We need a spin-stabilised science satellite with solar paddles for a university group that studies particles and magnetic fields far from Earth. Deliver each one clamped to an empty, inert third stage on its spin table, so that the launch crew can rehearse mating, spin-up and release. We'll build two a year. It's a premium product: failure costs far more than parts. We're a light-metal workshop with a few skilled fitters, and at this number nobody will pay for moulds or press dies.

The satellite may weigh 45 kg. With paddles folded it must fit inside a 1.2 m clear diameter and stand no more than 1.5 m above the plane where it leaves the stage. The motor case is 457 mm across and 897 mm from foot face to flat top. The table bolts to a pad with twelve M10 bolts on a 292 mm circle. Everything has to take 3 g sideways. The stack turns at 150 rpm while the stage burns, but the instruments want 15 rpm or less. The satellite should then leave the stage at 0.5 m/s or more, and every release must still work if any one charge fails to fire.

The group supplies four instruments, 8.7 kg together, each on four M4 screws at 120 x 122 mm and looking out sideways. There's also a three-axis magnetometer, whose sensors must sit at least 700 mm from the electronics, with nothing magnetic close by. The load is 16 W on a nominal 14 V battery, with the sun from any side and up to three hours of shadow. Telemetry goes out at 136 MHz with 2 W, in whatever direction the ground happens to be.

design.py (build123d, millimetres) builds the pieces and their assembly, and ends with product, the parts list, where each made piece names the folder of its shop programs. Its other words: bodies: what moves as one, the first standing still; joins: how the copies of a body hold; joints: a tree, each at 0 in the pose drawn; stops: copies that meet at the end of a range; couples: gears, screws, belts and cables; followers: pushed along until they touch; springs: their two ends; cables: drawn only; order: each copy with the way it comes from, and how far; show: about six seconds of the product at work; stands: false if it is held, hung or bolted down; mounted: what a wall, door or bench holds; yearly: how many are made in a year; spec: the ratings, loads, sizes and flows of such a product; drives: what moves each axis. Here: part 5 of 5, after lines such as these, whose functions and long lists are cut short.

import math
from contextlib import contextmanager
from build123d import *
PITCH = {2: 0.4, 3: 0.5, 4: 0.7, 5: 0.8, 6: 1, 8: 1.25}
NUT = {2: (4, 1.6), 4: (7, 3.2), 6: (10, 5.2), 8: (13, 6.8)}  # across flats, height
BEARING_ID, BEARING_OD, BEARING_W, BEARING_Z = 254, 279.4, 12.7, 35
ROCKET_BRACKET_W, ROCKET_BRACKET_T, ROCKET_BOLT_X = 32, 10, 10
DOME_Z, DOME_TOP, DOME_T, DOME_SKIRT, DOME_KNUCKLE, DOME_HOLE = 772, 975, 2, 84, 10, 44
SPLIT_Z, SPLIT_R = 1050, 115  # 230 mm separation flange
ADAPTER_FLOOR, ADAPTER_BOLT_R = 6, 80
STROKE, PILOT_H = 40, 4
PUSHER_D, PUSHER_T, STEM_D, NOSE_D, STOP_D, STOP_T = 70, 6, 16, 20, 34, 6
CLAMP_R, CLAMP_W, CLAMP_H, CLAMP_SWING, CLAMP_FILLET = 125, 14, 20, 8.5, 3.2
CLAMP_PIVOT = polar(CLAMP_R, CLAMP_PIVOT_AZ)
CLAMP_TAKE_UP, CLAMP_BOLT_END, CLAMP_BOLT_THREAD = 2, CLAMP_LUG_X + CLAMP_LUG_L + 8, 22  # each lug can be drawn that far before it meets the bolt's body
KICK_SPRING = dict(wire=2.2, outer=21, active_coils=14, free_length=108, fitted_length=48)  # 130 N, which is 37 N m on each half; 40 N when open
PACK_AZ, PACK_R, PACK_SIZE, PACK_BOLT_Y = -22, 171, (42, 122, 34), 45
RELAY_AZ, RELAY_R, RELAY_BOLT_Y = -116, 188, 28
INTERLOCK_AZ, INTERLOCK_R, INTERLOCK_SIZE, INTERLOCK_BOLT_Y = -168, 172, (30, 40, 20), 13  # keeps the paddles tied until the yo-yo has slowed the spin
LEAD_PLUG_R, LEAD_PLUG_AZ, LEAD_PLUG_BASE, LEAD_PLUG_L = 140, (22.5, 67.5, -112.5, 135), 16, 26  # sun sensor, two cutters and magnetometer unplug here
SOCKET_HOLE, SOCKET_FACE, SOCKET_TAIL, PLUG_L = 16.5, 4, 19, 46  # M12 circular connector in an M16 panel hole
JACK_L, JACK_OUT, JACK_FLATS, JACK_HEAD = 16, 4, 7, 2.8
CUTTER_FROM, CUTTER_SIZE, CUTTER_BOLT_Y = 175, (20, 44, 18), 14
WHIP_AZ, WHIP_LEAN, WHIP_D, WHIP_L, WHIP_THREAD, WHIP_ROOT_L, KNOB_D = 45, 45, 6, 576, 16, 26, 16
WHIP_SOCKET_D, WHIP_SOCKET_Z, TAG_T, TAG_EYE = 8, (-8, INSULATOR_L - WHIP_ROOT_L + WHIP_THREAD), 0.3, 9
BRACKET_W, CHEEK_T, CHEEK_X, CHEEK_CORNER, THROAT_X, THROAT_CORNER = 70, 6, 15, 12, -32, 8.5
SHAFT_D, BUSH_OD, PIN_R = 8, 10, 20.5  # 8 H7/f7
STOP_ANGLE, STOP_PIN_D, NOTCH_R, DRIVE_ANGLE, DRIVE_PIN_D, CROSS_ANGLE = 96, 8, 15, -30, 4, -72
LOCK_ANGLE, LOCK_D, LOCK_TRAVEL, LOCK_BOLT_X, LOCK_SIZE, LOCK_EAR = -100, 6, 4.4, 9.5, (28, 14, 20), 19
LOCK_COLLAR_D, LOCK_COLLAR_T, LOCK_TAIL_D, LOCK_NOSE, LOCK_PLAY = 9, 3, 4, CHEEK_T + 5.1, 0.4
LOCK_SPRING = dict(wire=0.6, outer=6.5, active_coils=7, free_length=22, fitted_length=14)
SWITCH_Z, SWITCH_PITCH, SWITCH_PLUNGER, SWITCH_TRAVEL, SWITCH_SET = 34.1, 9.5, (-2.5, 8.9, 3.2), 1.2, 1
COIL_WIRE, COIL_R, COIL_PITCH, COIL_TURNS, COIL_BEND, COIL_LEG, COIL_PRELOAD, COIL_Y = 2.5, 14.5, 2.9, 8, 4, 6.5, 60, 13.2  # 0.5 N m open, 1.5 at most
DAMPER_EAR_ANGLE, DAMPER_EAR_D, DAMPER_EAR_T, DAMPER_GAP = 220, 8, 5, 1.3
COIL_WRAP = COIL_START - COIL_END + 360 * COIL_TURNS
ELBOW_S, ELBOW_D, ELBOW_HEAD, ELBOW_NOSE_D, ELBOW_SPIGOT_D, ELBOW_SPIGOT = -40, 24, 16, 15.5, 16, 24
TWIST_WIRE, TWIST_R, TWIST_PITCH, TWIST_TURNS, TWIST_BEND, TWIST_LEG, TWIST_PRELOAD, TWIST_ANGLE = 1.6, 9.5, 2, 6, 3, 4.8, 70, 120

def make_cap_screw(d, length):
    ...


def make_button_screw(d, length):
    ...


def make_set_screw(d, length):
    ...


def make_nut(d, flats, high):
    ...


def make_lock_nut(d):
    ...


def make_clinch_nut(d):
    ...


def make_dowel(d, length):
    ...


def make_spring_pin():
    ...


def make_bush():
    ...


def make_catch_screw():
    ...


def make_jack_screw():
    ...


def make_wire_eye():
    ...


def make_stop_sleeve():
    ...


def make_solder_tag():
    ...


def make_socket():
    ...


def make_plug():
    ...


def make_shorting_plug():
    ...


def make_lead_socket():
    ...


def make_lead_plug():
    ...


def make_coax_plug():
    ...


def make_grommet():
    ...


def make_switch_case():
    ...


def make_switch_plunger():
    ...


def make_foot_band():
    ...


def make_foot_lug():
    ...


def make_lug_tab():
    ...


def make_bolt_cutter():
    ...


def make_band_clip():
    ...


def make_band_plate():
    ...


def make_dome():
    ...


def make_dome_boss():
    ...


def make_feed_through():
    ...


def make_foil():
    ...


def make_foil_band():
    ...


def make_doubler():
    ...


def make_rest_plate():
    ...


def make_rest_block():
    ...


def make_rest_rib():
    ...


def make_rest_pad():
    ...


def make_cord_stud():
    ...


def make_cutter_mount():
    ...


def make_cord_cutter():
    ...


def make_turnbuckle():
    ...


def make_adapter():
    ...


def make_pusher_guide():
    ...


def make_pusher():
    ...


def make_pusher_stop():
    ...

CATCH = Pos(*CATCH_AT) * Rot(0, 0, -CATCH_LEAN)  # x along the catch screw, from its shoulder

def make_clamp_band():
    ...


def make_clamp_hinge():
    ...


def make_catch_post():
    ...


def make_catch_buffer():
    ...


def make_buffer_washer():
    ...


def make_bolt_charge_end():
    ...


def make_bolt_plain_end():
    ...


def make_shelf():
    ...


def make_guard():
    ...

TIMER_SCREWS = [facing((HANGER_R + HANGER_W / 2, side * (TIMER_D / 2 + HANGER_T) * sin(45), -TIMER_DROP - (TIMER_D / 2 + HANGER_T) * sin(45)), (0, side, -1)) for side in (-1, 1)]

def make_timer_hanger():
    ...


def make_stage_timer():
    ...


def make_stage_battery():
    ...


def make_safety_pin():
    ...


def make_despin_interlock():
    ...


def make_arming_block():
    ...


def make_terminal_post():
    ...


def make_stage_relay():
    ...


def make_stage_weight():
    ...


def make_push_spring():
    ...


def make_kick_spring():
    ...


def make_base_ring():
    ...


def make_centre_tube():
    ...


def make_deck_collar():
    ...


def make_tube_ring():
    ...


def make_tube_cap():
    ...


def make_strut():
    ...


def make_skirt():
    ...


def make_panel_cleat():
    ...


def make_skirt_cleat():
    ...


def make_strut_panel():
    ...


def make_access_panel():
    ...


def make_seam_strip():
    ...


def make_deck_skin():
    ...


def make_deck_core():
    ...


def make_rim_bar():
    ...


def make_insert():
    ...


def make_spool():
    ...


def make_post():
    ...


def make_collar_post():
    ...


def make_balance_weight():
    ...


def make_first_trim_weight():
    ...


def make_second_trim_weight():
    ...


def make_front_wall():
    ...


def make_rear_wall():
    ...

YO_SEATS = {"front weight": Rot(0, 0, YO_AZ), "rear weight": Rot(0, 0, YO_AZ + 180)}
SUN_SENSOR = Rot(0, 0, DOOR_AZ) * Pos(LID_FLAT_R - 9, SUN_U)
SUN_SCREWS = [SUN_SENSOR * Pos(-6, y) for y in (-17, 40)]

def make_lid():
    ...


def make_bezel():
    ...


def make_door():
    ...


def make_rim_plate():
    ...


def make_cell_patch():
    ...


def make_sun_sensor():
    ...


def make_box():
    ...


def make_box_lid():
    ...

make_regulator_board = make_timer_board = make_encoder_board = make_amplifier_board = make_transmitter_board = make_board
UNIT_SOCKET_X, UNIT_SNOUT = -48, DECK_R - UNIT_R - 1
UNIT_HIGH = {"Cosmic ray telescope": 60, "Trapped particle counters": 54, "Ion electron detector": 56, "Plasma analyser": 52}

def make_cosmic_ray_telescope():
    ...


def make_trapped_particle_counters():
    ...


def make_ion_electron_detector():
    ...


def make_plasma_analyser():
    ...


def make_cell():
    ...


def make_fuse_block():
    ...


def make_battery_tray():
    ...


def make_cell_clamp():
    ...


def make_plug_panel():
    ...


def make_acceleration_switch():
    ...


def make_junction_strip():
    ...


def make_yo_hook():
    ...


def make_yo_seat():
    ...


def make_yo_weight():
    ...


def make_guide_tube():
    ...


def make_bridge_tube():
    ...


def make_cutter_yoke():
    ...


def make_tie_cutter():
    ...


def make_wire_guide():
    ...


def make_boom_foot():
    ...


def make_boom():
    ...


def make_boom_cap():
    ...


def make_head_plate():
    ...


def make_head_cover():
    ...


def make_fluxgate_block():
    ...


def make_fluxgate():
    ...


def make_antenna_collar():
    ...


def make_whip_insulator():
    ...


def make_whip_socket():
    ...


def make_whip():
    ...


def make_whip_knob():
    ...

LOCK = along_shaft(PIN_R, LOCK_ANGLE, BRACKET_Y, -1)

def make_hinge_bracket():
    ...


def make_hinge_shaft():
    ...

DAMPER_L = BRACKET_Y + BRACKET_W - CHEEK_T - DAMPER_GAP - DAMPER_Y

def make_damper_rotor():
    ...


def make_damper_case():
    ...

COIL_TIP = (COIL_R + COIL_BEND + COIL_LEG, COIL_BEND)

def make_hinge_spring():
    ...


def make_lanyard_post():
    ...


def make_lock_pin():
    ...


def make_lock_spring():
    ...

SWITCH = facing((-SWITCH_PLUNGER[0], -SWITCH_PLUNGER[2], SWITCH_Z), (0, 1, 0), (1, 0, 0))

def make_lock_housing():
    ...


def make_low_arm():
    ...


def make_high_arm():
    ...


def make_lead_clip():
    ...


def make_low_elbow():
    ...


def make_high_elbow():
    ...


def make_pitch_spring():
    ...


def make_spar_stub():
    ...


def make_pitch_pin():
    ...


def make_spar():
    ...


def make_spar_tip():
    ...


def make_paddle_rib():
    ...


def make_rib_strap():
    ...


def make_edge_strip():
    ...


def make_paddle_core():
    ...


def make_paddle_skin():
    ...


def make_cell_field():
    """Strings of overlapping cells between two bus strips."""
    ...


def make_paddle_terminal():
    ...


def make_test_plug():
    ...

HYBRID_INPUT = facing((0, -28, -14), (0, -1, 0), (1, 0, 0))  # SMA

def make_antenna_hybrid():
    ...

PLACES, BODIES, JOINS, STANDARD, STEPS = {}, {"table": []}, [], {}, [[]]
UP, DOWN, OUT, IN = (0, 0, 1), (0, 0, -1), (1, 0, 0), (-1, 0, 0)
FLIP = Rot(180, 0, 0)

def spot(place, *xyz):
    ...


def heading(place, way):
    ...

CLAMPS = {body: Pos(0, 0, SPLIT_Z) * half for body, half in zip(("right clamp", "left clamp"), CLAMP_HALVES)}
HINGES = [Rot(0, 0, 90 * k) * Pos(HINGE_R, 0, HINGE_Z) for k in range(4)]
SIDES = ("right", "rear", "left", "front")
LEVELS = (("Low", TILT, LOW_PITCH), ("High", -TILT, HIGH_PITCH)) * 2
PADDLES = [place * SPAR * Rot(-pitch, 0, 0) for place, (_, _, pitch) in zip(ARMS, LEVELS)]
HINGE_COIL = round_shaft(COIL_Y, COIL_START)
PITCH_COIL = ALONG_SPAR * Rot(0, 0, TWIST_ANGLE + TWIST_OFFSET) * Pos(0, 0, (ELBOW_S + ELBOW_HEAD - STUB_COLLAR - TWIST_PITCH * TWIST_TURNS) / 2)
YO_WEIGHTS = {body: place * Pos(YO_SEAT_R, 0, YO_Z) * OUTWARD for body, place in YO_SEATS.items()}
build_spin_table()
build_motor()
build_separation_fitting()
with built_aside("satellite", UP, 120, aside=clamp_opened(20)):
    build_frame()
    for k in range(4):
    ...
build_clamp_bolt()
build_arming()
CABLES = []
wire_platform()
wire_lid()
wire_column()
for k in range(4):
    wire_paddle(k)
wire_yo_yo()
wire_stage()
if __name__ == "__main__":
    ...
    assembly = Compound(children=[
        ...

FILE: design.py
        *[place * piece for piece in [make_foil()] for place in PLACES["Foil"]],  # Foil
        *[place * piece for piece in [make_foil_band()] for place in PLACES["Foil band"]],  # Foil band
        *[place * piece for piece in [make_doubler()] for place in PLACES["Doubler"]],  # Doubler
        *[place * piece for piece in [make_rest_plate()] for place in PLACES["Rest plate"]],  # Rest plate
        *[place * piece for piece in [make_rest_block()] for place in PLACES["Rest block"]],  # Rest block
        *[place * piece for piece in [make_rest_rib()] for place in PLACES["Rest rib"]],  # Rest rib
        *[place * piece for piece in [make_rest_pad()] for place in PLACES["Rest pad"]],  # Rest pad
        *[place * piece for piece in [make_dome()] for place in PLACES["Dome"]],  # Dome
        *[place * piece for piece in [make_dome_boss()] for place in PLACES["Dome boss"]],  # Dome boss
        *[place * piece for piece in [make_feed_through()] for place in PLACES["Feed-through"]],  # Feed-through
        *[place * piece for piece in [make_cutter_mount()] for place in PLACES["Cutter mount"]],  # Cutter mount
        *[place * piece for piece in [make_cord_cutter()] for place in PLACES["Cord cutter"]],  # Cord cutter
        *[place * piece for piece in [make_cord_stud()] for place in PLACES["Cord stud"]],  # Cord stud
        *[place * piece for piece in [make_cap_screw(5, 10)] for place in PLACES["Cap screw M5x10"]],  # Cap screw M5x10
        *[place * piece for piece in [make_turnbuckle()] for place in PLACES["Turnbuckle"]],  # Turnbuckle
        *[place * piece for piece in [make_foot_band()] for place in PLACES["Foot band"]],  # Foot band
        *[place * piece for piece in [make_foot_lug()] for place in PLACES["Foot lug"]],  # Foot lug
        *[place * piece for piece in [make_band_clip()] for place in PLACES["Band clip"]],  # Band clip
        *[place * piece for piece in [make_band_plate()] for place in PLACES["Band plate"]],  # Band plate
        *[place * piece for piece in [make_button_screw(4, 10)] for place in PLACES["Button screw M4x10"]],  # Button screw M4x10
        *[place * piece for piece in [make_lug_tab()] for place in PLACES["Lug tab"]],  # Lug tab
        *[place * piece for piece in [make_bolt_cutter()] for place in PLACES["Bolt cutter"]],  # Bolt cutter
        *[place * piece for piece in [make_cap_screw(8, 110)] for place in PLACES["Cap screw M8x110"]],  # Cap screw M8x110
        *[place * piece for piece in [make_lock_nut(8)] for place in PLACES["Lock nut M8"]],  # Lock nut M8
        *[place * piece for piece in [make_adapter()] for place in PLACES["Adapter"]],  # Adapter
        *[place * piece for piece in [make_pusher_guide()] for place in PLACES["Pusher guide"]],  # Pusher guide
        *[place * piece for piece in [make_push_spring()] for place in PLACES["Push spring"]],  # Push spring
        *[place * piece for piece in [make_pusher()] for place in PLACES["Pusher"]],  # Pusher
        *[place * piece for piece in [make_pusher_stop()] for place in PLACES["Pusher stop"]],  # Pusher stop
        *[place * piece for piece in [make_cap_screw(6, 16)] for place in PLACES["Cap screw M6x16"]],  # Cap screw M6x16
        *[place * piece for piece in [make_dowel(4, 12)] for place in PLACES["Dowel 4x12"]],  # Dowel 4x12
        *[place * piece for piece in [make_shelf()] for place in PLACES["Shelf"]],  # Shelf
        *[place * piece for piece in [make_stage_battery()] for place in PLACES["Stage battery"]],  # Stage battery
        *[place * piece for piece in [make_safety_pin()] for place in PLACES["Safety pin"]],  # Safety pin
        *[place * piece for piece in [make_despin_interlock()] for place in PLACES["Despin interlock"]],  # Despin interlock
        *[place * piece for piece in [make_stage_weight()] for place in PLACES["Stage weight"]],  # Stage weight
        *[place * piece for piece in [make_cap_screw(4, 12)] for place in PLACES["Cap screw M4x12"]],  # Cap screw M4x12
        *[place * piece for piece in [make_clamp_hinge()] for place in PLACES["Clamp hinge"]],  # Clamp hinge
        *[place * piece for piece in [make_catch_post()] for place in PLACES["Catch post"]],  # Catch post
        *[place * piece for piece in [make_cap_screw(5, 12)] for place in PLACES["Cap screw M5x12"]],  # Cap screw M5x12
        *[place * piece for piece in [make_stage_relay()] for place in PLACES["Stage relay"]],  # Stage relay
        *[place * piece for piece in [make_arming_block()] for place in PLACES["Arming block"]],  # Arming block
        *[place * piece for piece in [make_terminal_post()] for place in PLACES["Terminal post"]],  # Terminal post
        *[place * piece for piece in [make_cap_screw(4, 35)] for place in PLACES["Cap screw M4x35"]],  # Cap screw M4x35
        *[place * piece for piece in [make_timer_hanger()] for place in PLACES["Timer hanger"]],  # Timer hanger
        *[place * piece for piece in [make_button_screw(4, 6)] for place in PLACES["Button screw M4x6"]],  # Button screw M4x6
        *[place * piece for piece in [make_stage_timer()] for place in PLACES["Stage timer"]],  # Stage timer
        *[place * piece for piece in [make_guard()] for place in PLACES["Guard"]],  # Guard
        *[place * piece for piece in [make_cap_screw(4, 10)] for place in PLACES["Cap screw M4x10"]],  # Cap screw M4x10
        *[place * piece for piece in [make_nut(4, *NUT[4])] for place in PLACES["Nut M4"]],  # Nut M4
        *[place * piece for piece in [make_clamp_band()] for place in PLACES["Clamp band"]],  # Clamp band
        *[place * piece for piece in [make_dowel(8, 40)] for place in PLACES["Dowel 8x40"]],  # Dowel 8x40
        *[place * piece for piece in [make_kick_spring()] for place in PLACES["Kick spring"]],  # Kick spring
        *[place * piece for piece in [make_catch_screw()] for place in PLACES["Catch screw"]],  # Catch screw
        *[place * piece for piece in [make_buffer_washer()] for place in PLACES["Buffer washer"]],  # Buffer washer
        *[place * piece for piece in [make_catch_buffer()] for place in PLACES["Catch buffer"]],  # Catch buffer
        *[place * piece for piece in [make_base_ring()] for place in PLACES["Base ring"]],  # Base ring
        *[place * piece for piece in [make_box()] for place in PLACES["Box"]],  # Box
        *[place * piece for piece in [make_transmitter_board()] for place in PLACES["Transmitter board"]],  # Transmitter board
        *[place * piece for piece in [make_cap_screw(3, 8)] for place in PLACES["Cap screw M3x8"]],  # Cap screw M3x8
        *[place * piece for piece in [make_box_lid()] for place in PLACES["Box lid"]],  # Box lid
        *[place * piece for piece in [make_socket()] for place in PLACES["Socket"]],  # Socket
        *[place * piece for piece in [make_nut(16, 19, 3)] for place in PLACES["Socket nut"]],  # Socket nut
        *[place * piece for piece in [make_cap_screw(4, 45)] for place in PLACES["Cap screw M4x45"]],  # Cap screw M4x45
        *[place * piece for piece in [make_plug()] for place in PLACES["Plug"]],  # Plug
        *[place * piece for piece in [make_centre_tube()] for place in PLACES["Centre tube"]],  # Centre tube
        *[place * piece for piece in [make_dowel(3, 10)] for place in PLACES["Dowel 3x10"]],  # Dowel 3x10
        *[place * piece for piece in [make_strut()] for place in PLACES["Strut"]],  # Strut
        *[place * piece for piece in [make_cap_screw(5, 16)] for place in PLACES["Cap screw M5x16"]],  # Cap screw M5x16
        *[place * piece for piece in [make_deck_collar()] for place in PLACES["Deck collar"]],  # Deck collar
        *[place * piece for piece in [make_skirt()] for place in PLACES["Skirt"]],  # Skirt
        *[place * piece for piece in [make_panel_cleat()] for place in PLACES["Panel cleat"]],  # Panel cleat
        *[place * piece for piece in [make_skirt_cleat()] for place in PLACES["Skirt cleat"]],  # Skirt cleat
        *[place * piece for piece in [make_button_screw(3, 10)] for place in PLACES["Button screw M3x10"]],  # Button screw M3x10
        *[place * piece for piece in [make_deck_skin()] for place in PLACES["Deck skin"]],  # Deck skin
        *[place * piece for piece in [make_deck_core()] for place in PLACES["Deck core"]],  # Deck core
        *[place * piece for piece in [make_rim_bar()] for place in PLACES["Rim bar"]],  # Rim bar
        *[place * piece for piece in [make_insert()] for place in PLACES["Insert"]],  # Insert
        *[place * piece for piece in [make_spool()] for place in PLACES["Spool"]],  # Spool
        *[place * piece for piece in [make_tube_ring()] for place in PLACES["Tube ring"]],  # Tube ring
        *[place * piece for piece in [make_tube_cap()] for place in PLACES["Tube cap"]],  # Tube cap
        *[place * piece for piece in [make_collar_post()] for place in PLACES["Collar post"]],  # Collar post
        *[place * piece for piece in [make_post()] for place in PLACES["Post"]],  # Post
        *[place * piece for piece in [make_cap_screw(5, 40)] for place in PLACES["Cap screw M5x40"]],  # Cap screw M5x40
        *[place * piece for piece in [make_hinge_bracket()] for place in PLACES["Hinge bracket"]],  # Hinge bracket
        *[place * piece for piece in [make_bush()] for place in PLACES["Bush"]],  # Bush
        *[place * piece for piece in [make_lanyard_post()] for place in PLACES["Lanyard post"]],  # Lanyard post
        *[place * piece for piece in [make_cap_screw(5, 45)] for place in PLACES["Cap screw M5x45"]],  # Cap screw M5x45
        *[place * piece for piece in [make_cap_screw(5, 30)] for place in PLACES["Cap screw M5x30"]],  # Cap screw M5x30
        *[place * piece for piece in [make_low_arm()] for place in PLACES["Low arm"]],  # Low arm
        *[place * piece for piece in [make_lead_clip()] for place in PLACES["Lead clip"]],  # Lead clip
        *[place * piece for piece in [make_dowel(4, 32)] for place in PLACES["Dowel 4x32"]],  # Dowel 4x32
        *[place * piece for piece in [make_hinge_spring()] for place in PLACES["Hinge spring"]],  # Hinge spring
        *[place * piece for piece in [make_damper_rotor()] for place in PLACES["Damper rotor"]],  # Damper rotor
        *[place * piece for piece in [make_damper_case()] for place in PLACES["Damper case"]],  # Damper case
        *[place * piece for piece in [make_hinge_shaft()] for place in PLACES["Hinge shaft"]],  # Hinge shaft
        *[place * piece for piece in [make_spring_pin()] for place in PLACES["Spring pin"]],  # Spring pin
        *[place * piece for piece in [make_dowel(8, 70)] for place in PLACES["Dowel 8x70"]],  # Dowel 8x70
        *[place * piece for piece in [make_lock_pin()] for place in PLACES["Lock pin"]],  # Lock pin
        *[place * piece for piece in [make_lock_spring()] for place in PLACES["Lock spring"]],  # Lock spring
        *[place * piece for piece in [make_lock_housing()] for place in PLACES["Lock housing"]],  # Lock housing
        *[place * piece for piece in [make_cap_screw(3, 25)] for place in PLACES["Cap screw M3x25"]],  # Cap screw M3x25
        *[place * piece for piece in [make_switch_case()] for place in PLACES["Switch case"]],  # Switch case
        *[place * piece for piece in [make_switch_plunger()] for place in PLACES["Switch plunger"]],  # Switch plunger
        *[place * piece for piece in [make_cap_screw(2, 12)] for place in PLACES["Cap screw M2x12"]],  # Cap screw M2x12
        *[place * piece for piece in [make_nut(2, *NUT[2])] for place in PLACES["Nut M2"]],  # Nut M2
        *[place * piece for piece in [make_high_arm()] for place in PLACES["High arm"]],  # High arm
        *[place * piece for piece in [make_grommet()] for place in PLACES["Grommet"]],  # Grommet
        *[place * piece for piece in [make_junction_strip()] for place in PLACES["Junction strip"]],  # Junction strip
        *[place * piece for piece in [make_acceleration_switch()] for place in PLACES["Acceleration switch"]],  # Acceleration switch
        *[place * piece for piece in [make_lead_socket()] for place in PLACES["Lead socket"]],  # Lead socket
        *[place * piece for piece in [make_regulator_board()] for place in PLACES["Regulator board"]],  # Regulator board
        *[place * piece for piece in [make_timer_board()] for place in PLACES["Timer board"]],  # Timer board
        *[place * piece for piece in [make_encoder_board()] for place in PLACES["Encoder board"]],  # Encoder board
        *[place * piece for piece in [make_socket()] for place in PLACES["Signal socket"]],  # Signal socket
        *[place * piece for piece in [make_plug()] for place in PLACES["Signal plug"]],  # Signal plug
        *[place * piece for piece in [make_amplifier_board()] for place in PLACES["Amplifier board"]],  # Amplifier board
        *[place * piece for piece in [make_cosmic_ray_telescope()] for place in PLACES["Cosmic ray telescope"]],  # Cosmic ray telescope
        *[place * piece for piece in [make_trapped_particle_counters()] for place in PLACES["Trapped particle counters"]],  # Trapped particle counters
        *[place * piece for piece in [make_ion_electron_detector()] for place in PLACES["Ion electron detector"]],  # Ion electron detector
        *[place * piece for piece in [make_plasma_analyser()] for place in PLACES["Plasma analyser"]],  # Plasma analyser
        *[place * piece for piece in [make_battery_tray()] for place in PLACES["Battery tray"]],  # Battery tray
        *[place * piece for piece in [make_cell()] for place in PLACES["Cell"]],  # Cell
        *[place * piece for piece in [make_fuse_block()] for place in PLACES["Fuse block"]],  # Fuse block
        *[place * piece for piece in [make_cell_clamp()] for place in PLACES["Cell clamp"]],  # Cell clamp
        *[place * piece for piece in [make_cap_screw(4, 90)] for place in PLACES["Cap screw M4x90"]],  # Cap screw M4x90
        *[place * piece for piece in [make_plug_panel()] for place in PLACES["Plug panel"]],  # Plug panel
        *[place * piece for piece in [make_balance_weight()] for place in PLACES["Balance weight"]],  # Balance weight
        *[place * piece for piece in [make_set_screw(5, 16)] for place in PLACES["Set screw M5x16"]],  # Set screw M5x16
        *[place * piece for piece in [make_first_trim_weight()] for place in PLACES["First trim weight"]],  # First trim weight
        *[place * piece for piece in [make_second_trim_weight()] for place in PLACES["Second trim weight"]],  # Second trim weight
        *[place * piece for piece in [make_boom_foot()] for place in PLACES["Boom foot"]],  # Boom foot
        *[place * piece for piece in [make_boom()] for place in PLACES["Boom"]],  # Boom
        *[place * piece for piece in [make_lid()] for place in PLACES["Lid"]],  # Lid
        *[place * piece for piece in [make_wire_guide()] for place in PLACES["Wire guide"]],  # Wire guide
        *[place * piece for piece in [make_antenna_collar()] for place in PLACES["Antenna collar"]],  # Antenna collar
        *[place * piece for piece in [make_solder_tag()] for place in PLACES["Solder tag"]],  # Solder tag
        *[place * piece for piece in [make_button_screw(3, 6)] for place in PLACES["Button screw M3x6"]],  # Button screw M3x6
        *[place * piece for piece in [make_antenna_hybrid()] for place in PLACES["Antenna hybrid"]],  # Antenna hybrid
        *[place * piece for piece in [make_sun_sensor()] for place in PLACES["Sun sensor"]],  # Sun sensor
        *[place * piece for piece in [make_button_screw(3, 5)] for place in PLACES["Button screw M3x5"]],  # Button screw M3x5
        *[place * piece for piece in [make_bridge_tube()] for place in PLACES["Bridge tube"]],  # Bridge tube
        *[place * piece for piece in [make_cutter_yoke()] for place in PLACES["Cutter yoke"]],  # Cutter yoke
        *[place * piece for piece in [make_tie_cutter()] for place in PLACES["Tie cutter"]],  # Tie cutter
        *[place * piece for piece in [make_guide_tube()] for place in PLACES["Guide tube"]],  # Guide tube
        *[place * piece for piece in [make_yo_seat()] for place in PLACES["Yo seat"]],  # Yo seat
        *[place * piece for piece in [make_yo_hook()] for place in PLACES["Yo hook"]],  # Yo hook
        *[place * piece for piece in [make_button_screw(4, 8)] for place in PLACES["Button screw M4x8"]],  # Button screw M4x8
        *[place * piece for piece in [make_whip_insulator()] for place in PLACES["Whip insulator"]],  # Whip insulator
        *[place * piece for piece in [make_whip_socket()] for place in PLACES["Whip socket"]],  # Whip socket
        *[place * piece for piece in [make_coax_plug()] for place in PLACES["Coax plug"]],  # Coax plug
        *[place * piece for piece in [make_lead_plug()] for place in PLACES["Lead plug"]],  # Lead plug
        *[place * piece for piece in [make_front_wall()] for place in PLACES["Front wall"]],  # Front wall
        *[place * piece for piece in [make_clinch_nut(3)] for place in PLACES["Clinch nut M3"]],  # Clinch nut M3
        *[place * piece for piece in [make_bezel()] for place in PLACES["Bezel"]],  # Bezel
        *[place * piece for piece in [make_cell_patch()] for place in PLACES["Cell patch"]],  # Cell patch
        *[place * piece for piece in [make_rim_plate()] for place in PLACES["Rim plate"]],  # Rim plate
        *[place * piece for piece in [make_rear_wall()] for place in PLACES["Rear wall"]],  # Rear wall
        *[place * piece for piece in [make_shorting_plug()] for place in PLACES["Turn-on plug"]],  # Turn-on plug
        *[place * piece for piece in [make_shorting_plug()] for place in PLACES["Arming plug"]],  # Arming plug
        *[place * piece for piece in [make_door()] for place in PLACES["Door"]],  # Door
        *[place * piece for piece in [make_button_screw(3, 8)] for place in PLACES["Button screw M3x8"]],  # Button screw M3x8
        *[place * piece for piece in [make_strut_panel()] for place in PLACES["Strut panel"]],  # Strut panel
        *[place * piece for piece in [make_seam_strip()] for place in PLACES["Seam strip"]],  # Seam strip
        *[place * piece for piece in [make_access_panel()] for place in PLACES["Access panel"]],  # Access panel
        *[place * piece for piece in [make_boom_cap()] for place in PLACES["Boom cap"]],  # Boom cap
        *[place * piece for piece in [make_dowel(3, 16)] for place in PLACES["Dowel 3x16"]],  # Dowel 3x16
        *[place * piece for piece in [make_head_plate()] for place in PLACES["Head plate"]],  # Head plate
        *[place * piece for piece in [make_fluxgate_block()] for place in PLACES["Fluxgate block"]],  # Fluxgate block
        *[place * piece for piece in [make_fluxgate()] for place in PLACES["Fluxgate"]],  # Fluxgate
        *[place * piece for piece in [make_cap_screw(4, 60)] for place in PLACES["Brass screw M4x60"]],  # Brass screw M4x60
        *[place * piece for piece in [make_head_cover()] for place in PLACES["Head cover"]],  # Head cover
        *[place * piece for piece in [make_cap_screw(3, 12)] for place in PLACES["Brass screw M3x12"]],  # Brass screw M3x12
        *[place * piece for piece in [make_whip()] for place in PLACES["Whip"]],  # Whip
        *[place * piece for piece in [make_whip_knob()] for place in PLACES["Whip knob"]],  # Whip knob
        *[place * piece for piece in [make_wire_eye()] for place in PLACES["Wire eye"]],  # Wire eye
        *[place * piece for piece in [make_yo_weight()] for place in PLACES["Yo weight"]],  # Yo weight
        *[place * piece for piece in [make_jack_screw()] for place in PLACES["Jack screw"]],  # Jack screw
        *[place * piece for piece in [make_stop_sleeve()] for place in PLACES["Stop sleeve"]],  # Stop sleeve
        *[place * piece for piece in [make_spar()] for place in PLACES["Spar"]],  # Spar
        *[place * piece for piece in [make_paddle_rib()] for place in PLACES["Paddle rib"]],  # Paddle rib
        *[place * piece for piece in [make_paddle_core()] for place in PLACES["Paddle core"]],  # Paddle core
        *[place * piece for piece in [make_edge_strip()] for place in PLACES["Edge strip"]],  # Edge strip
        *[place * piece for piece in [make_paddle_skin()] for place in PLACES["Paddle skin"]],  # Paddle skin
        *[place * piece for piece in [make_cell_field()] for place in PLACES["Cell field"]],  # Cell field
        *[place * piece for piece in [make_paddle_terminal()] for place in PLACES["Paddle terminal"]],  # Paddle terminal
        *[place * piece for piece in [make_rib_strap()] for place in PLACES["Rib strap"]],  # Rib strap
        *[place * piece for piece in [make_spar_stub()] for place in PLACES["Spar stub"]],  # Spar stub
        *[place * piece for piece in [make_spar_tip()] for place in PLACES["Spar tip"]],  # Spar tip
        *[place * piece for piece in [make_pitch_spring()] for place in PLACES["Pitch spring"]],  # Pitch spring
        *[place * piece for piece in [make_low_elbow()] for place in PLACES["Low elbow"]],  # Low elbow
        *[place * piece for piece in [make_pitch_pin()] for place in PLACES["Pitch pin"]],  # Pitch pin
        *[place * piece for piece in [make_set_screw(3, 4)] for place in PLACES["Set screw M3x4"]],  # Set screw M3x4
        *[place * piece for piece in [make_test_plug()] for place in PLACES["Test plug"]],  # Test plug
        *[place * piece for piece in [make_high_elbow()] for place in PLACES["High elbow"]],  # High elbow
        *[place * piece for piece in [make_bolt_charge_end()] for place in PLACES["Bolt charge end"]],  # Bolt charge end

        *[place * piece for piece in [make_bolt_plain_end()] for place in PLACES["Bolt plain end"]],  # Bolt plain end
        *[place * piece for piece in [make_lock_nut(6)] for place in PLACES["Lock nut M6"]],  # Lock nut M6
    ])

# Materials and finishes

ALLOY, STRONG, SHEET, SOFT_SHEET = "aluminium 6061-T6", "aluminium 7075-T6", "aluminium 5052-H32", "aluminium 1050-H14"
STAINLESS, SPRING_WIRE, BRASS, LAMINATE = "stainless steel 303", "stainless spring steel 301", "brass C360", "phenolic laminate"
BARE, BLACK, WHITE, DARK, CREAM, PINK = "aluminium", "gloss black paint", "#e4e0da paint", "#2e2c33 paint", "#d9cbaa paint", "#c98a80 plastic"
MADE = {
    (ALLOY, BARE): ["Table plate", "Table hub", "Turntable", "Bearing housing", "Outer retainer", "Inner retainer", "Rocket bracket", "Foot ring", "Foot band", "Foot lug", "Dome boss", "Clamp hinge", "Catch post", "Pusher stop", "Base ring", "Centre tube",
                    "Strut", "Deck collar", "Skirt cleat", "Panel cleat", "Rim bar", "Insert", "Spool", "Post", "Collar post", "Box", "Battery tray", "Cell clamp", "Tube cap", "Tube ring", "Boom foot", "Boom cap", "Guide tube", "Bridge tube", "Cutter yoke",
                    "Edge strip"],
    (ALLOY, "#9a9c98 ptfe coated aluminium"): ["Clamp band"],
    (STRONG, "#2e2c33 ptfe coated aluminium"): ["Yo hook"],
    (ALLOY, WHITE): ["Adapter", "Shelf"],
    (ALLOY, BLACK): ["Boom", "Antenna collar", "Whip knob", "Yo seat", "Wire guide"],
    (STRONG, BLACK): ["Whip"],
    (ALLOY, DARK): ["Cord stud", "Cutter mount", "Lock housing"],
    (ALLOY, "#e2dcd6 anodised aluminium"): ["Spar", "Spar tip"],
    (STRONG, "#e2dcd6 anodised aluminium"): ["Low arm", "High arm", "Low elbow", "High elbow"],
    (STRONG, "grey anodised aluminium"): ["Pusher", "Lock pin", "Spar stub"],
    (STRONG, "#4a4850 anodised aluminium"): ["Hinge bracket"],
    (SHEET, BARE): ["Box lid", "Plug panel", "Paddle skin", "Dome", "Lead clip", "Band plate", "Rim plate"],
    (SHEET, CREAM): ["Barrel", "Barrel band"],
    (SHEET, DARK): ["Rib strap"],
    (SHEET, "#77747a paint"): ["Rest plate"],
    (SHEET, WHITE): ["Band clip", "Timer hanger", "Guard", "Bezel", "Door", "Strut panel", "Seam strip", "Lug tab", "Doubler"],
    (SHEET, BLACK): ["Front wall", "Rear wall", "Lid", "Access panel", "Skirt"],
    (SOFT_SHEET, "polished aluminium"): ["Foil", "Foil band"],
    (STAINLESS, "stainless steel"): ["Hinge shaft", "Pitch pin", "Lanyard post"],
    (SPRING_WIRE, "stainless steel"): ["Hinge spring", "Pitch spring"],
    ("stainless steel 304", "stainless steel"): ["Push spring", "Kick spring", "Lock spring"],
    (BRASS, "brass"): ["Pusher guide", "Balance weight", "First trim weight", "Second trim weight", "Stage weight", "Yo weight", "Whip socket"],
    (LAMINATE, "#33262b plastic"): ["Rest block", "Rest rib"],
    (LAMINATE, "#a8885a plastic"): ["Fluxgate block"],
    (LAMINATE, "#8d9096 plastic"): ["Head plate", "Head cover"],
    (LAMINATE, "black plastic"): ["Deck skin", "Whip insulator"],
    (LAMINATE, PINK): ["Paddle rib"],
    ("felt", "#c9c4c0 felt"): ["Rest pad"],
    ("FR4", "green"): ["Regulator board", "Timer board", "Encoder board", "Amplifier board", "Transmitter board"]}


def thread(d, place, depth, male=False, pitch=None):
    """A thread that runs down from that place."""
    return {"male": male, "d": d, "pitch": pitch or PITCH[d], "from": spot(place), "to": spot(place, 0, 0, -depth)}


def bought(name, material, finish, grams, *threads, **more):
    return {"bought": name, "material": material, "finish": finish, "grams": grams, **({"threads": list(threads)} if threads else {}), **more}


def instrument_unit(piece, name, grams):
    return bought(name, "aluminium", "#b9a56a anodised aluminium", grams, thread(12, Pos(UNIT_SOCKET_X, 0, UNIT_HIGH[piece] + SOCKET_FACE), 9, pitch=1))


BEARING = "thin section bearing 254 x 279.4 x 12.7, four-point, 37 kN"
MICROSWITCH = "sealed snap-action microswitch 20 x 10 x 6.4, pin plunger, solder tags, 5 A 28 V"
CONNECTOR = "circular connector M12 A, 8 pins, panel, front mount, 30 V, 2 A"
EXPLOSIVE_BOLT = "explosive bolt M6 x 100, double-ended, two 5 A squibs"
DAMPER = "viscous hinge damper 24 x 32, hollow shaft 8, 120 degrees, 1.2 N m s/rad, 6 N m"
SOCKET_THREADS = thread(16, Pos(), 15, True, 1.5), thread(12, Pos(0, 0, SOCKET_FACE), 9, pitch=1)
PLUG_THREAD = thread(12, Pos(), 8.5, True, 1)
BOLT_THREAD = thread(6, Pos(0, 0, CLAMP_BOLT_END), CLAMP_BOLT_THREAD, True)
BOUGHT = {
    "Bearing outer": bought(BEARING, "bearing steel", "ground steel", 323.8),
    "Bearing balls": bought(BEARING, "steel balls in a brass cage", "brass", 92.3),
    "Bearing inner": bought(BEARING, "bearing steel", "ground steel", 308.7),
    "Bush": bought("flanged composite bush 8 x 10 x 5.5, flange 15", "bronze with PTFE lining", "bronze", 1.9),
    "Spring pin": bought("slotted spring pin ISO 8752 3 x 20, heavy duty, 6.32 kN", "stainless spring steel", "stainless steel", 0.66, flexible=True),
    "Catch screw": bought("shoulder screw 10 x 120, M8, ISO 7379, stainless", "stainless steel", "stainless steel", 89, thread(8, Pos(), 13, True)),
    "Catch buffer": bought("pre-crushed aluminium honeycomb 18 mm, 50 kg/m3, crushes at 0.9 MPa, cut to a ring 30 x 10.5", "aluminium honeycomb", "aluminium", 0.6),
    "Buffer washer": bought("large washer ISO 7093 for M10, 30 x 10.5 x 2.5, stainless", "stainless steel", "stainless steel", 12.2),
    "Jack screw": bought("hollow cable adjusting screw M4 x 16, hexagon 7, bore 1.5, stainless, self-locking with a nylon patch", "stainless steel", "stainless steel", 2, thread(4, Pos(), JACK_L, True)),
    "Wire eye": bought("swage ring eye for 0.8 mm wire, bore 6, 500 N", "stainless steel", "stainless steel", 0.7),
    "Stop sleeve": bought("crimp stop sleeve for 0.8 to 1.2 mm wire, copper", "copper", "copper", 0.4),
    "Solder tag": bought("flat wiring tag 0.3 thick, 3.2 eye and 1.4 wire hole", "brass, tinned", "tin", 0.1),
    "Turnbuckle": bought("closed-body turnbuckle M3 with swage ends, for 2 mm cord, 1 kN", "stainless steel", "stainless steel", 7),
    "Damper case": bought(DAMPER, "aluminium", "#4a4850 anodised aluminium", 27, thread(3, Pos(PIN_R, 0, DAMPER_L + DAMPER_GAP), DAMPER_EAR_T)),
    "Damper rotor": bought(DAMPER, "stainless steel", "stainless steel", 15),
    "Spin rocket": bought("solid spin rocket 28 x 160 on an M8 stud, 178 N for 1 s, lit by either of two 5 A squibs", "stainless steel", "stainless steel", 270, thread(8, Pos(), ROCKET_BRACKET_T, True)),
    "Acceleration switch": bought("acceleration switch, radial, closed above 4 g, 30 V 1 A", "aluminium", "aluminium", 25),
    "Switch case": bought(MICROSWITCH, "pbt", "black plastic", 1.6),
    "Switch plunger": bought(MICROSWITCH, "pbt", "red plastic", 0.02),
    "Socket": bought(CONNECTOR, "brass, nickel plated", "nickel", 21, *SOCKET_THREADS),
    "Signal socket": bought("circular connector M12 A, 17 pins, panel, front mount, 30 V, 1.5 A", "brass, nickel plated", "nickel", 21, *SOCKET_THREADS),
    "Signal plug": bought("potted M12 cable plug, A-coded, 17 pins, straight, 30 V, 1.5 A", "pa66", "grey plastic", 24, PLUG_THREAD),
    "Socket nut": bought("panel nut M16 x 1.5, 19 across flats", "brass, nickel plated", "nickel", 2.8, thread(16, Pos(0, 0, 3), 3, pitch=1.5)),
    "Plug": bought("potted M12 cable plug, A-coded, 8 pins, straight, 30 V, 2 A", "pa66", "grey plastic", 24, PLUG_THREAD),
    "Turn-on plug": bought("circular shorting plug M12 A, 8 pins, bridged in pairs, hexagon 13, 30 V, 2 A, green", "pa66", "green plastic", 14, PLUG_THREAD),
    "Arming plug": bought("circular shorting plug M12 A, 8 pins, bridged in pairs, hexagon 13, 30 V, 2 A, red", "pa66", "red plastic", 14, PLUG_THREAD),
    "Lead socket": bought("circular connector M8, 8 pins, on a bonding foot, 30 V, 1.5 A", "pa66", "black plastic", 4, thread(8, Pos(0, 0, LEAD_PLUG_BASE), 7, pitch=1)),
    "Lead plug": bought("potted M8 cable plug, 8 pins, straight, 30 V, 1.5 A", "pa66", "grey plastic", 6, thread(8, Pos(), 6.5, True, 1)),
    "Coax plug": bought("SMA cable plug, straight, 50 ohm", "brass, gold plated", "brass", 4, thread(6.35, Pos(0, 0, 5), 5, pitch=0.706)),
    "Feed-through": bought("potted feed-through, 4 pins, 5 A", "epoxy", "white plastic", 5),
    "Grommet": bought("silicone grommet, bore 10, for a 14 mm hole in a 2 mm wall", "silicone", "black rubber", 1),
    "Bolt cutter": bought("clamp-on bolt cutter for M8, inert dummy", "stainless steel", WHITE, 190),
    "Bolt charge end": bought(EXPLOSIVE_BOLT, "stainless steel", "stainless steel", 48, BOLT_THREAD),
    "Bolt plain end": bought(EXPLOSIVE_BOLT, "stainless steel", "stainless steel", 33, BOLT_THREAD),
    "Stage battery": bought("sealed silver-zinc squib battery 12 V 1 Ah, with fuse", "aluminium", "aluminium", 360, *[thread(4, Pos(0, y * PACK_BOLT_Y), 10) for y in (-1, 1)]),
    "Safety pin": bought("friction safety pin 4 x 12 with a red handle", "pa66", "#c8452a plastic", 1),
    "Despin interlock": bought("sealed centrifugal switch, radial, open above 0.3 g, 12 V 10 A", "aluminium", "aluminium", 45, *[thread(4, Pos(0, y * INTERLOCK_BOLT_Y), 10) for y in (-1, 1)]),
    "Stage timer": bought("clockwork sequence timer, started by either of two 5 A squibs, with two switches, 12 V 10 A", "aluminium", "aluminium", 210, *[thread(4, place, 12) for place in TIMER_SCREWS]),
    "Stage relay": bought("sealed firing relay unit 12 V 10 A", "aluminium", WHITE, 85, *[thread(4, Pos(0, y * RELAY_BOLT_Y) * FLIP, 9) for y in (-1, 1)]),
    "Arming block": bought("three-pole safe and arm switch block 12 V 10 A", "phenolic", "#c8452a plastic", 48),
    "Squib connector": bought("shielded squib connector on a stand-off, 2 pins, 10 A", "phenolic", "#6e2226 plastic", 16, thread(4, FLIP, 9)),
    "Umbilical connector": bought("shielded squib connector on a stand-off, 12 pins, 5 A", "phenolic", "#6e2226 plastic", 16, thread(4, FLIP, 9)),
    "Terminal post": bought("insulated terminal post M4, 10 A", "phenolic", "#b9b0a8 plastic", 10, thread(4, FLIP, 9)),
    "Cord cutter": bought("pyrotechnic cord cutter 3 mm, flange 26, 5 A squib", "stainless steel", "stainless steel", 30),
    "Tie cutter": bought("pyrotechnic cable cutter 3 mm, 12 ohm, 1 A squib", "aluminium", "aluminium", 55, *[thread(3, Pos(0, y * CUTTER_BOLT_Y), 7) for y in (-1, 1)]),
    "Deck core": bought("nylon honeycomb 16 mm, 64 kg/m3, cut to shape", "nylon honeycomb", "#b98a3e plastic", 346),
    "Paddle core": bought("aluminium honeycomb, 50 kg/m3, cut to a wedge", "aluminium honeycomb", "aluminium", 59),
    "Cell field": bought("solar cell module, 16 strings of 24 shingled silicon cells 20 x 10 with cover glass, 10.3 V 0.8 A", "silicon", "#101c3c plastic", 148),
    "Cell patch": bought("solar cell damage test patch 74 x 54, white cover, 2 V 0.1 A", "ceramic", "#e8dcd8 plastic", 22),
    "Paddle terminal": bought("potted terminal block with series links and blocking diodes, 30 V 2 A", "epoxy", PINK, 6),
    "Test plug": bought("miniature rectangular test plug, 9 pins, 30 V 2 A", "phenolic", "#5a3a3c plastic", 8),
    "Junction strip": bought("potted terminal strip, 8 cable entries, 40 contacts, 30 V 5 A", "phenolic", "#3b3b3b plastic", 30),
    "Sun sensor": bought("slit sun aspect sensor 12 V 0.05 W", "aluminium", "#3a3840 paint", 60, *[thread(3, SUN_SENSOR.inverse() * place * FLIP, 5) for place in SUN_SCREWS]),
    "Antenna hybrid": bought("quadrature hybrid for a turnstile antenna, 136 MHz, 5 W", "aluminium", "aluminium", 110, *[thread(3, Pos(0, y), 7) for y in (-18, 18)],
                             thread(6.35, HYBRID_INPUT * Pos(0, 0, 7), 6, True, 0.706)),
    "Fluxgate": bought("fluxgate sensor 12 x 40, 500 nT, 12 V 0.1 W", "ceramic", "#b87333 plastic", 14),
    "Cell": bought("sealed silver-cadmium cell 1.1 V 5 Ah", "nylon", "#d8d2bd plastic", 190),
    "Fuse block": bought("potted fuse and thermistor block, 5 A", "epoxy", "#3b3b3b plastic", 100),
    "Cosmic ray telescope": instrument_unit("Cosmic ray telescope", "cosmic ray scintillator telescope 12 V 1.4 W", 3600),
    "Trapped particle counters": instrument_unit("Trapped particle counters", "Geiger counter package, three tubes, 12 V 0.8 W", 1900),
    "Ion electron detector": instrument_unit("Ion electron detector", "ion and electron scintillation detector 12 V 0.6 W", 2100),
    "Plasma analyser": instrument_unit("Plasma analyser", "electrostatic plasma analyser 12 V 0.2 W", 1100)}

PIECES = {name: {"folder": name.lower().replace(" ", "_"), "material": material, "finish": finish} for (material, finish), names in MADE.items() for name in names}
PIECES["Whip"]["threads"] = [thread(WHIP_D, Pos(0, 0, WHIP_THREAD), WHIP_THREAD, True)]
PIECES["Whip socket"]["threads"] = [thread(WHIP_D, Pos(0, 0, WHIP_SOCKET_Z[1]), WHIP_THREAD + 2)]

# Motion. In flight: the rockets spin the stack, the stage burns, the yo-yo flies, the paddles' cord is cut, and the clamp opens.
# That cord runs round the folded paddles, in the grooves of their tips and of the studs and through both cord cutters; its turnbuckle draws it to 300 N

JOINTS = [
    {"name": "spin", "type": "hinge", "on": "table", "moves": "stage", "at": [0, 0, BEARING_Z], "axis": DOWN},  # clockwise from above, so that the yo-yo's wires pull against it
    {"name": "pusher", "type": "slide", "on": "stage", "moves": "pusher", "at": [0, 0, DOME_TOP], "axis": UP, "range": [0, STROKE], "after": {**dict.fromkeys(CLAMPS, CLAMP_SWING), "separation": 2 * STROKE}},
    # The satellite flies free after the pusher's stroke
    {"name": "separation", "type": "slide", "on": "stage", "moves": "satellite", "at": [0, 0, SPLIT_Z], "axis": UP, "range": [0, 4 * STROKE], "comes_out": True,
     "after": dict.fromkeys(CLAMPS, CLAMP_SWING), "holds_by": ["Clamp band-1", "Base ring-1"]}]
STOPS = [{"joint": "pusher", "at": STROKE, "between": ["Pusher stop-1", "Adapter-1"]}, {"joint": "separation", "at": 0, "between": ["Base ring-1", "Adapter-1"]}]
FOLLOWERS = [{"joint": "pusher", "between": ["Pusher-1", "Base ring-1"], "toward": 1}]
SPRINGS = [{"copy": "Push spring-1", "from": ["stage", [0, 0, DOME_TOP + ADAPTER_FLOOR]], "to": ["pusher", [0, 0, SPLIT_Z - PILOT_H - PUSHER_T]]}]
COUPLES = []
for n, (body, half) in enumerate(CLAMPS.items(), 1):
    JOINTS.append({"name": body, "type": "hinge", "on": "stage", "moves": body, "at": spot(half, *CLAMP_PIVOT, 0), "axis": heading(half, DOWN), "range": [0, CLAMP_SWING],
                   "holds_by": ["Bolt charge end-1", "Bolt plain end-1"]})
    STOPS += [{"joint": body, "at": 0, "between": [f"Clamp band-{n}", "Adapter-1"]}, {"joint": body, "at": CLAMP_SWING, "between": [f"Clamp band-{n}", f"Buffer washer-{2 * n}"]}]
    SPRINGS.append({"copy": f"Kick spring-{n}", "from": ["stage", spot(half * CATCH)], "to": [body, spot(half * CATCH, KICK_SPRING["fitted_length"], 0, 0)]})
for body, place in YO_WEIGHTS.items():
    JOINTS.append({"name": body, "type": "slide", "on": "satellite", "moves": body, "at": spot(place), "axis": heading(place, UP), "range": [0, 60], "comes_out": True})
for k, (side, hinge, (level, tilt, pitch)) in enumerate(zip(SIDES, HINGES, LEVELS)):
    n, beam, sleeve, lock = k + 1, f"{level} arm-{k // 2 + 1}", f"{level} elbow-{k // 2 + 1}", hinge * LOCK
    JOINTS += [
        {"name": f"{side} hinge", "type": "hinge", "on": "satellite", "moves": f"{side} arm", "at": spot(hinge), "axis": heading(hinge, (0, 1, 0)), "range": [0, 90 - tilt],
         "after": {f"{side} lock": LOCK_TRAVEL}, "holds_by": [f"Lock pin-{n}", beam]},
        {"name": f"{side} pitch", "type": "hinge", "on": f"{side} arm", "moves": f"{side} paddle", "at": spot(PADDLES[k], ELBOW_S, 0, 0), "axis": heading(PADDLES[k], OUT), "range": [0, pitch]},
        {"name": f"{side} lock", "type": "slide", "on": "satellite", "moves": f"{side} lock", "at": spot(lock), "axis": heading(lock, UP), "range": [0, LOCK_TRAVEL]},
        {"name": f"{side} switch", "type": "slide", "on": "satellite", "moves": f"{side} switch", "at": spot(lock * SWITCH, *SWITCH_PLUNGER), "axis": heading(lock, UP), "range": [0, SWITCH_TRAVEL]}]
    STOPS += [
        {"joint": f"{side} hinge", "at": 0, "between": [beam, f"Dowel {STOP_PIN_D}x{BRACKET_W}-{n}"]},
        {"joint": f"{side} hinge", "at": 90 - tilt, "between": [f"Spar tip-{n}", f"Rest pad-{n}"]},
        *[{"joint": f"{side} pitch", "at": end, "between": [f"Pitch pin-{n}", sleeve]} for end in (0, pitch)],
        {"joint": f"{side} lock", "at": 0, "between": [f"Lock pin-{n}", f"Hinge bracket-{n}"]},
        {"joint": f"{side} lock", "at": LOCK_TRAVEL, "between": [f"Lock pin-{n}", f"Lock housing-{n}"]}]
    COUPLES.append({"follows": f"{side} pitch", "drive": f"{side} hinge", "ratio": pitch / (90 - tilt), "cable": True})  # the lanyard gives this ratio within 1 degree on the low arms and 10 on the high ones
    FOLLOWERS.append({"joint": f"{side} switch", "between": [f"Switch plunger-{n}", f"Lock pin-{n}"], "toward": -1})
    leg = TWIST_BEND + TWIST_LEG
    SPRINGS += [
        {"copy": f"Hinge spring-{n}", "from": ["satellite", spot(hinge * HINGE_COIL, COIL_TIP[0], -COIL_TIP[1], 0)],
         "to": [f"{side} arm", spot(hinge * HINGE_COIL * Rot(0, 0, COIL_WRAP), *COIL_TIP, -COIL_PITCH * COIL_WRAP / 360)]},
        {"copy": f"Pitch spring-{n}", "from": [f"{side} arm", spot(PADDLES[k] * PITCH_COIL, TWIST_R, -TWIST_BEND, -leg)],
         "to": [f"{side} paddle", spot(PADDLES[k] * PITCH_COIL, TWIST_R, TWIST_BEND, TWIST_PITCH * TWIST_TURNS + leg)]},
        {"copy": f"Lock spring-{n}", "from": ["satellite", spot(lock, 0, 0, LOCK_COLLAR_T + LOCK_SPRING["fitted_length"])], "to": [f"{side} lock", spot(lock, 0, 0, LOCK_COLLAR_T)]}]


def all_paddles(joint, values):
    return {f"{side} {joint}": value for side, value in zip(SIDES, values)}


SHOW = [
    {"move": all_paddles("lock", [LOCK_TRAVEL] * 4), "seconds": 0.3},
    {"move": all_paddles("hinge", [90 - tilt for _, tilt, _ in LEVELS]), "seconds": 1.2},
    {"move": {"spin": 360}, "seconds": 1.2},
    {"move": {"spin": 450, **dict.fromkeys(YO_SEATS, 60)}, "seconds": 0.4, "steady": True},
    {"move": {"spin": 600, **all_paddles("hinge", [0] * 4)}, "seconds": 1.3, "steady": True},
    {"move": {"spin": 660, **all_paddles("lock", [0] * 4), **dict.fromkeys(CLAMPS, CLAMP_SWING)}, "seconds": 0.6, "steady": True},
    {"move": {"spin": 720, "separation": 4 * STROKE}, "seconds": 1.2}]

product = {
    "name": "Satellite on its third stage",
    "yearly": 2,
    "pieces": {**PIECES, **BOUGHT, **STANDARD},
    "bodies": BODIES,
    "joins": JOINS,
    "joints": JOINTS,
    "stops": STOPS,
    "drives": [],  # rockets, springs and squibs move everything; there is no motor
    "couples": COUPLES,
    "followers": FOLLOWERS,
    "springs": SPRINGS,
    "cables": CABLES,
    "order": STEPS[0],
    "show": SHOW,
    "stands": False,
    "mounted": ["Table plate-1"],
    "spec": {"grams": 62000, "volts": 14, "watts": 16}}  # the satellite's 40 kg, and an estimate of 22 kg for empty case, fitting and table
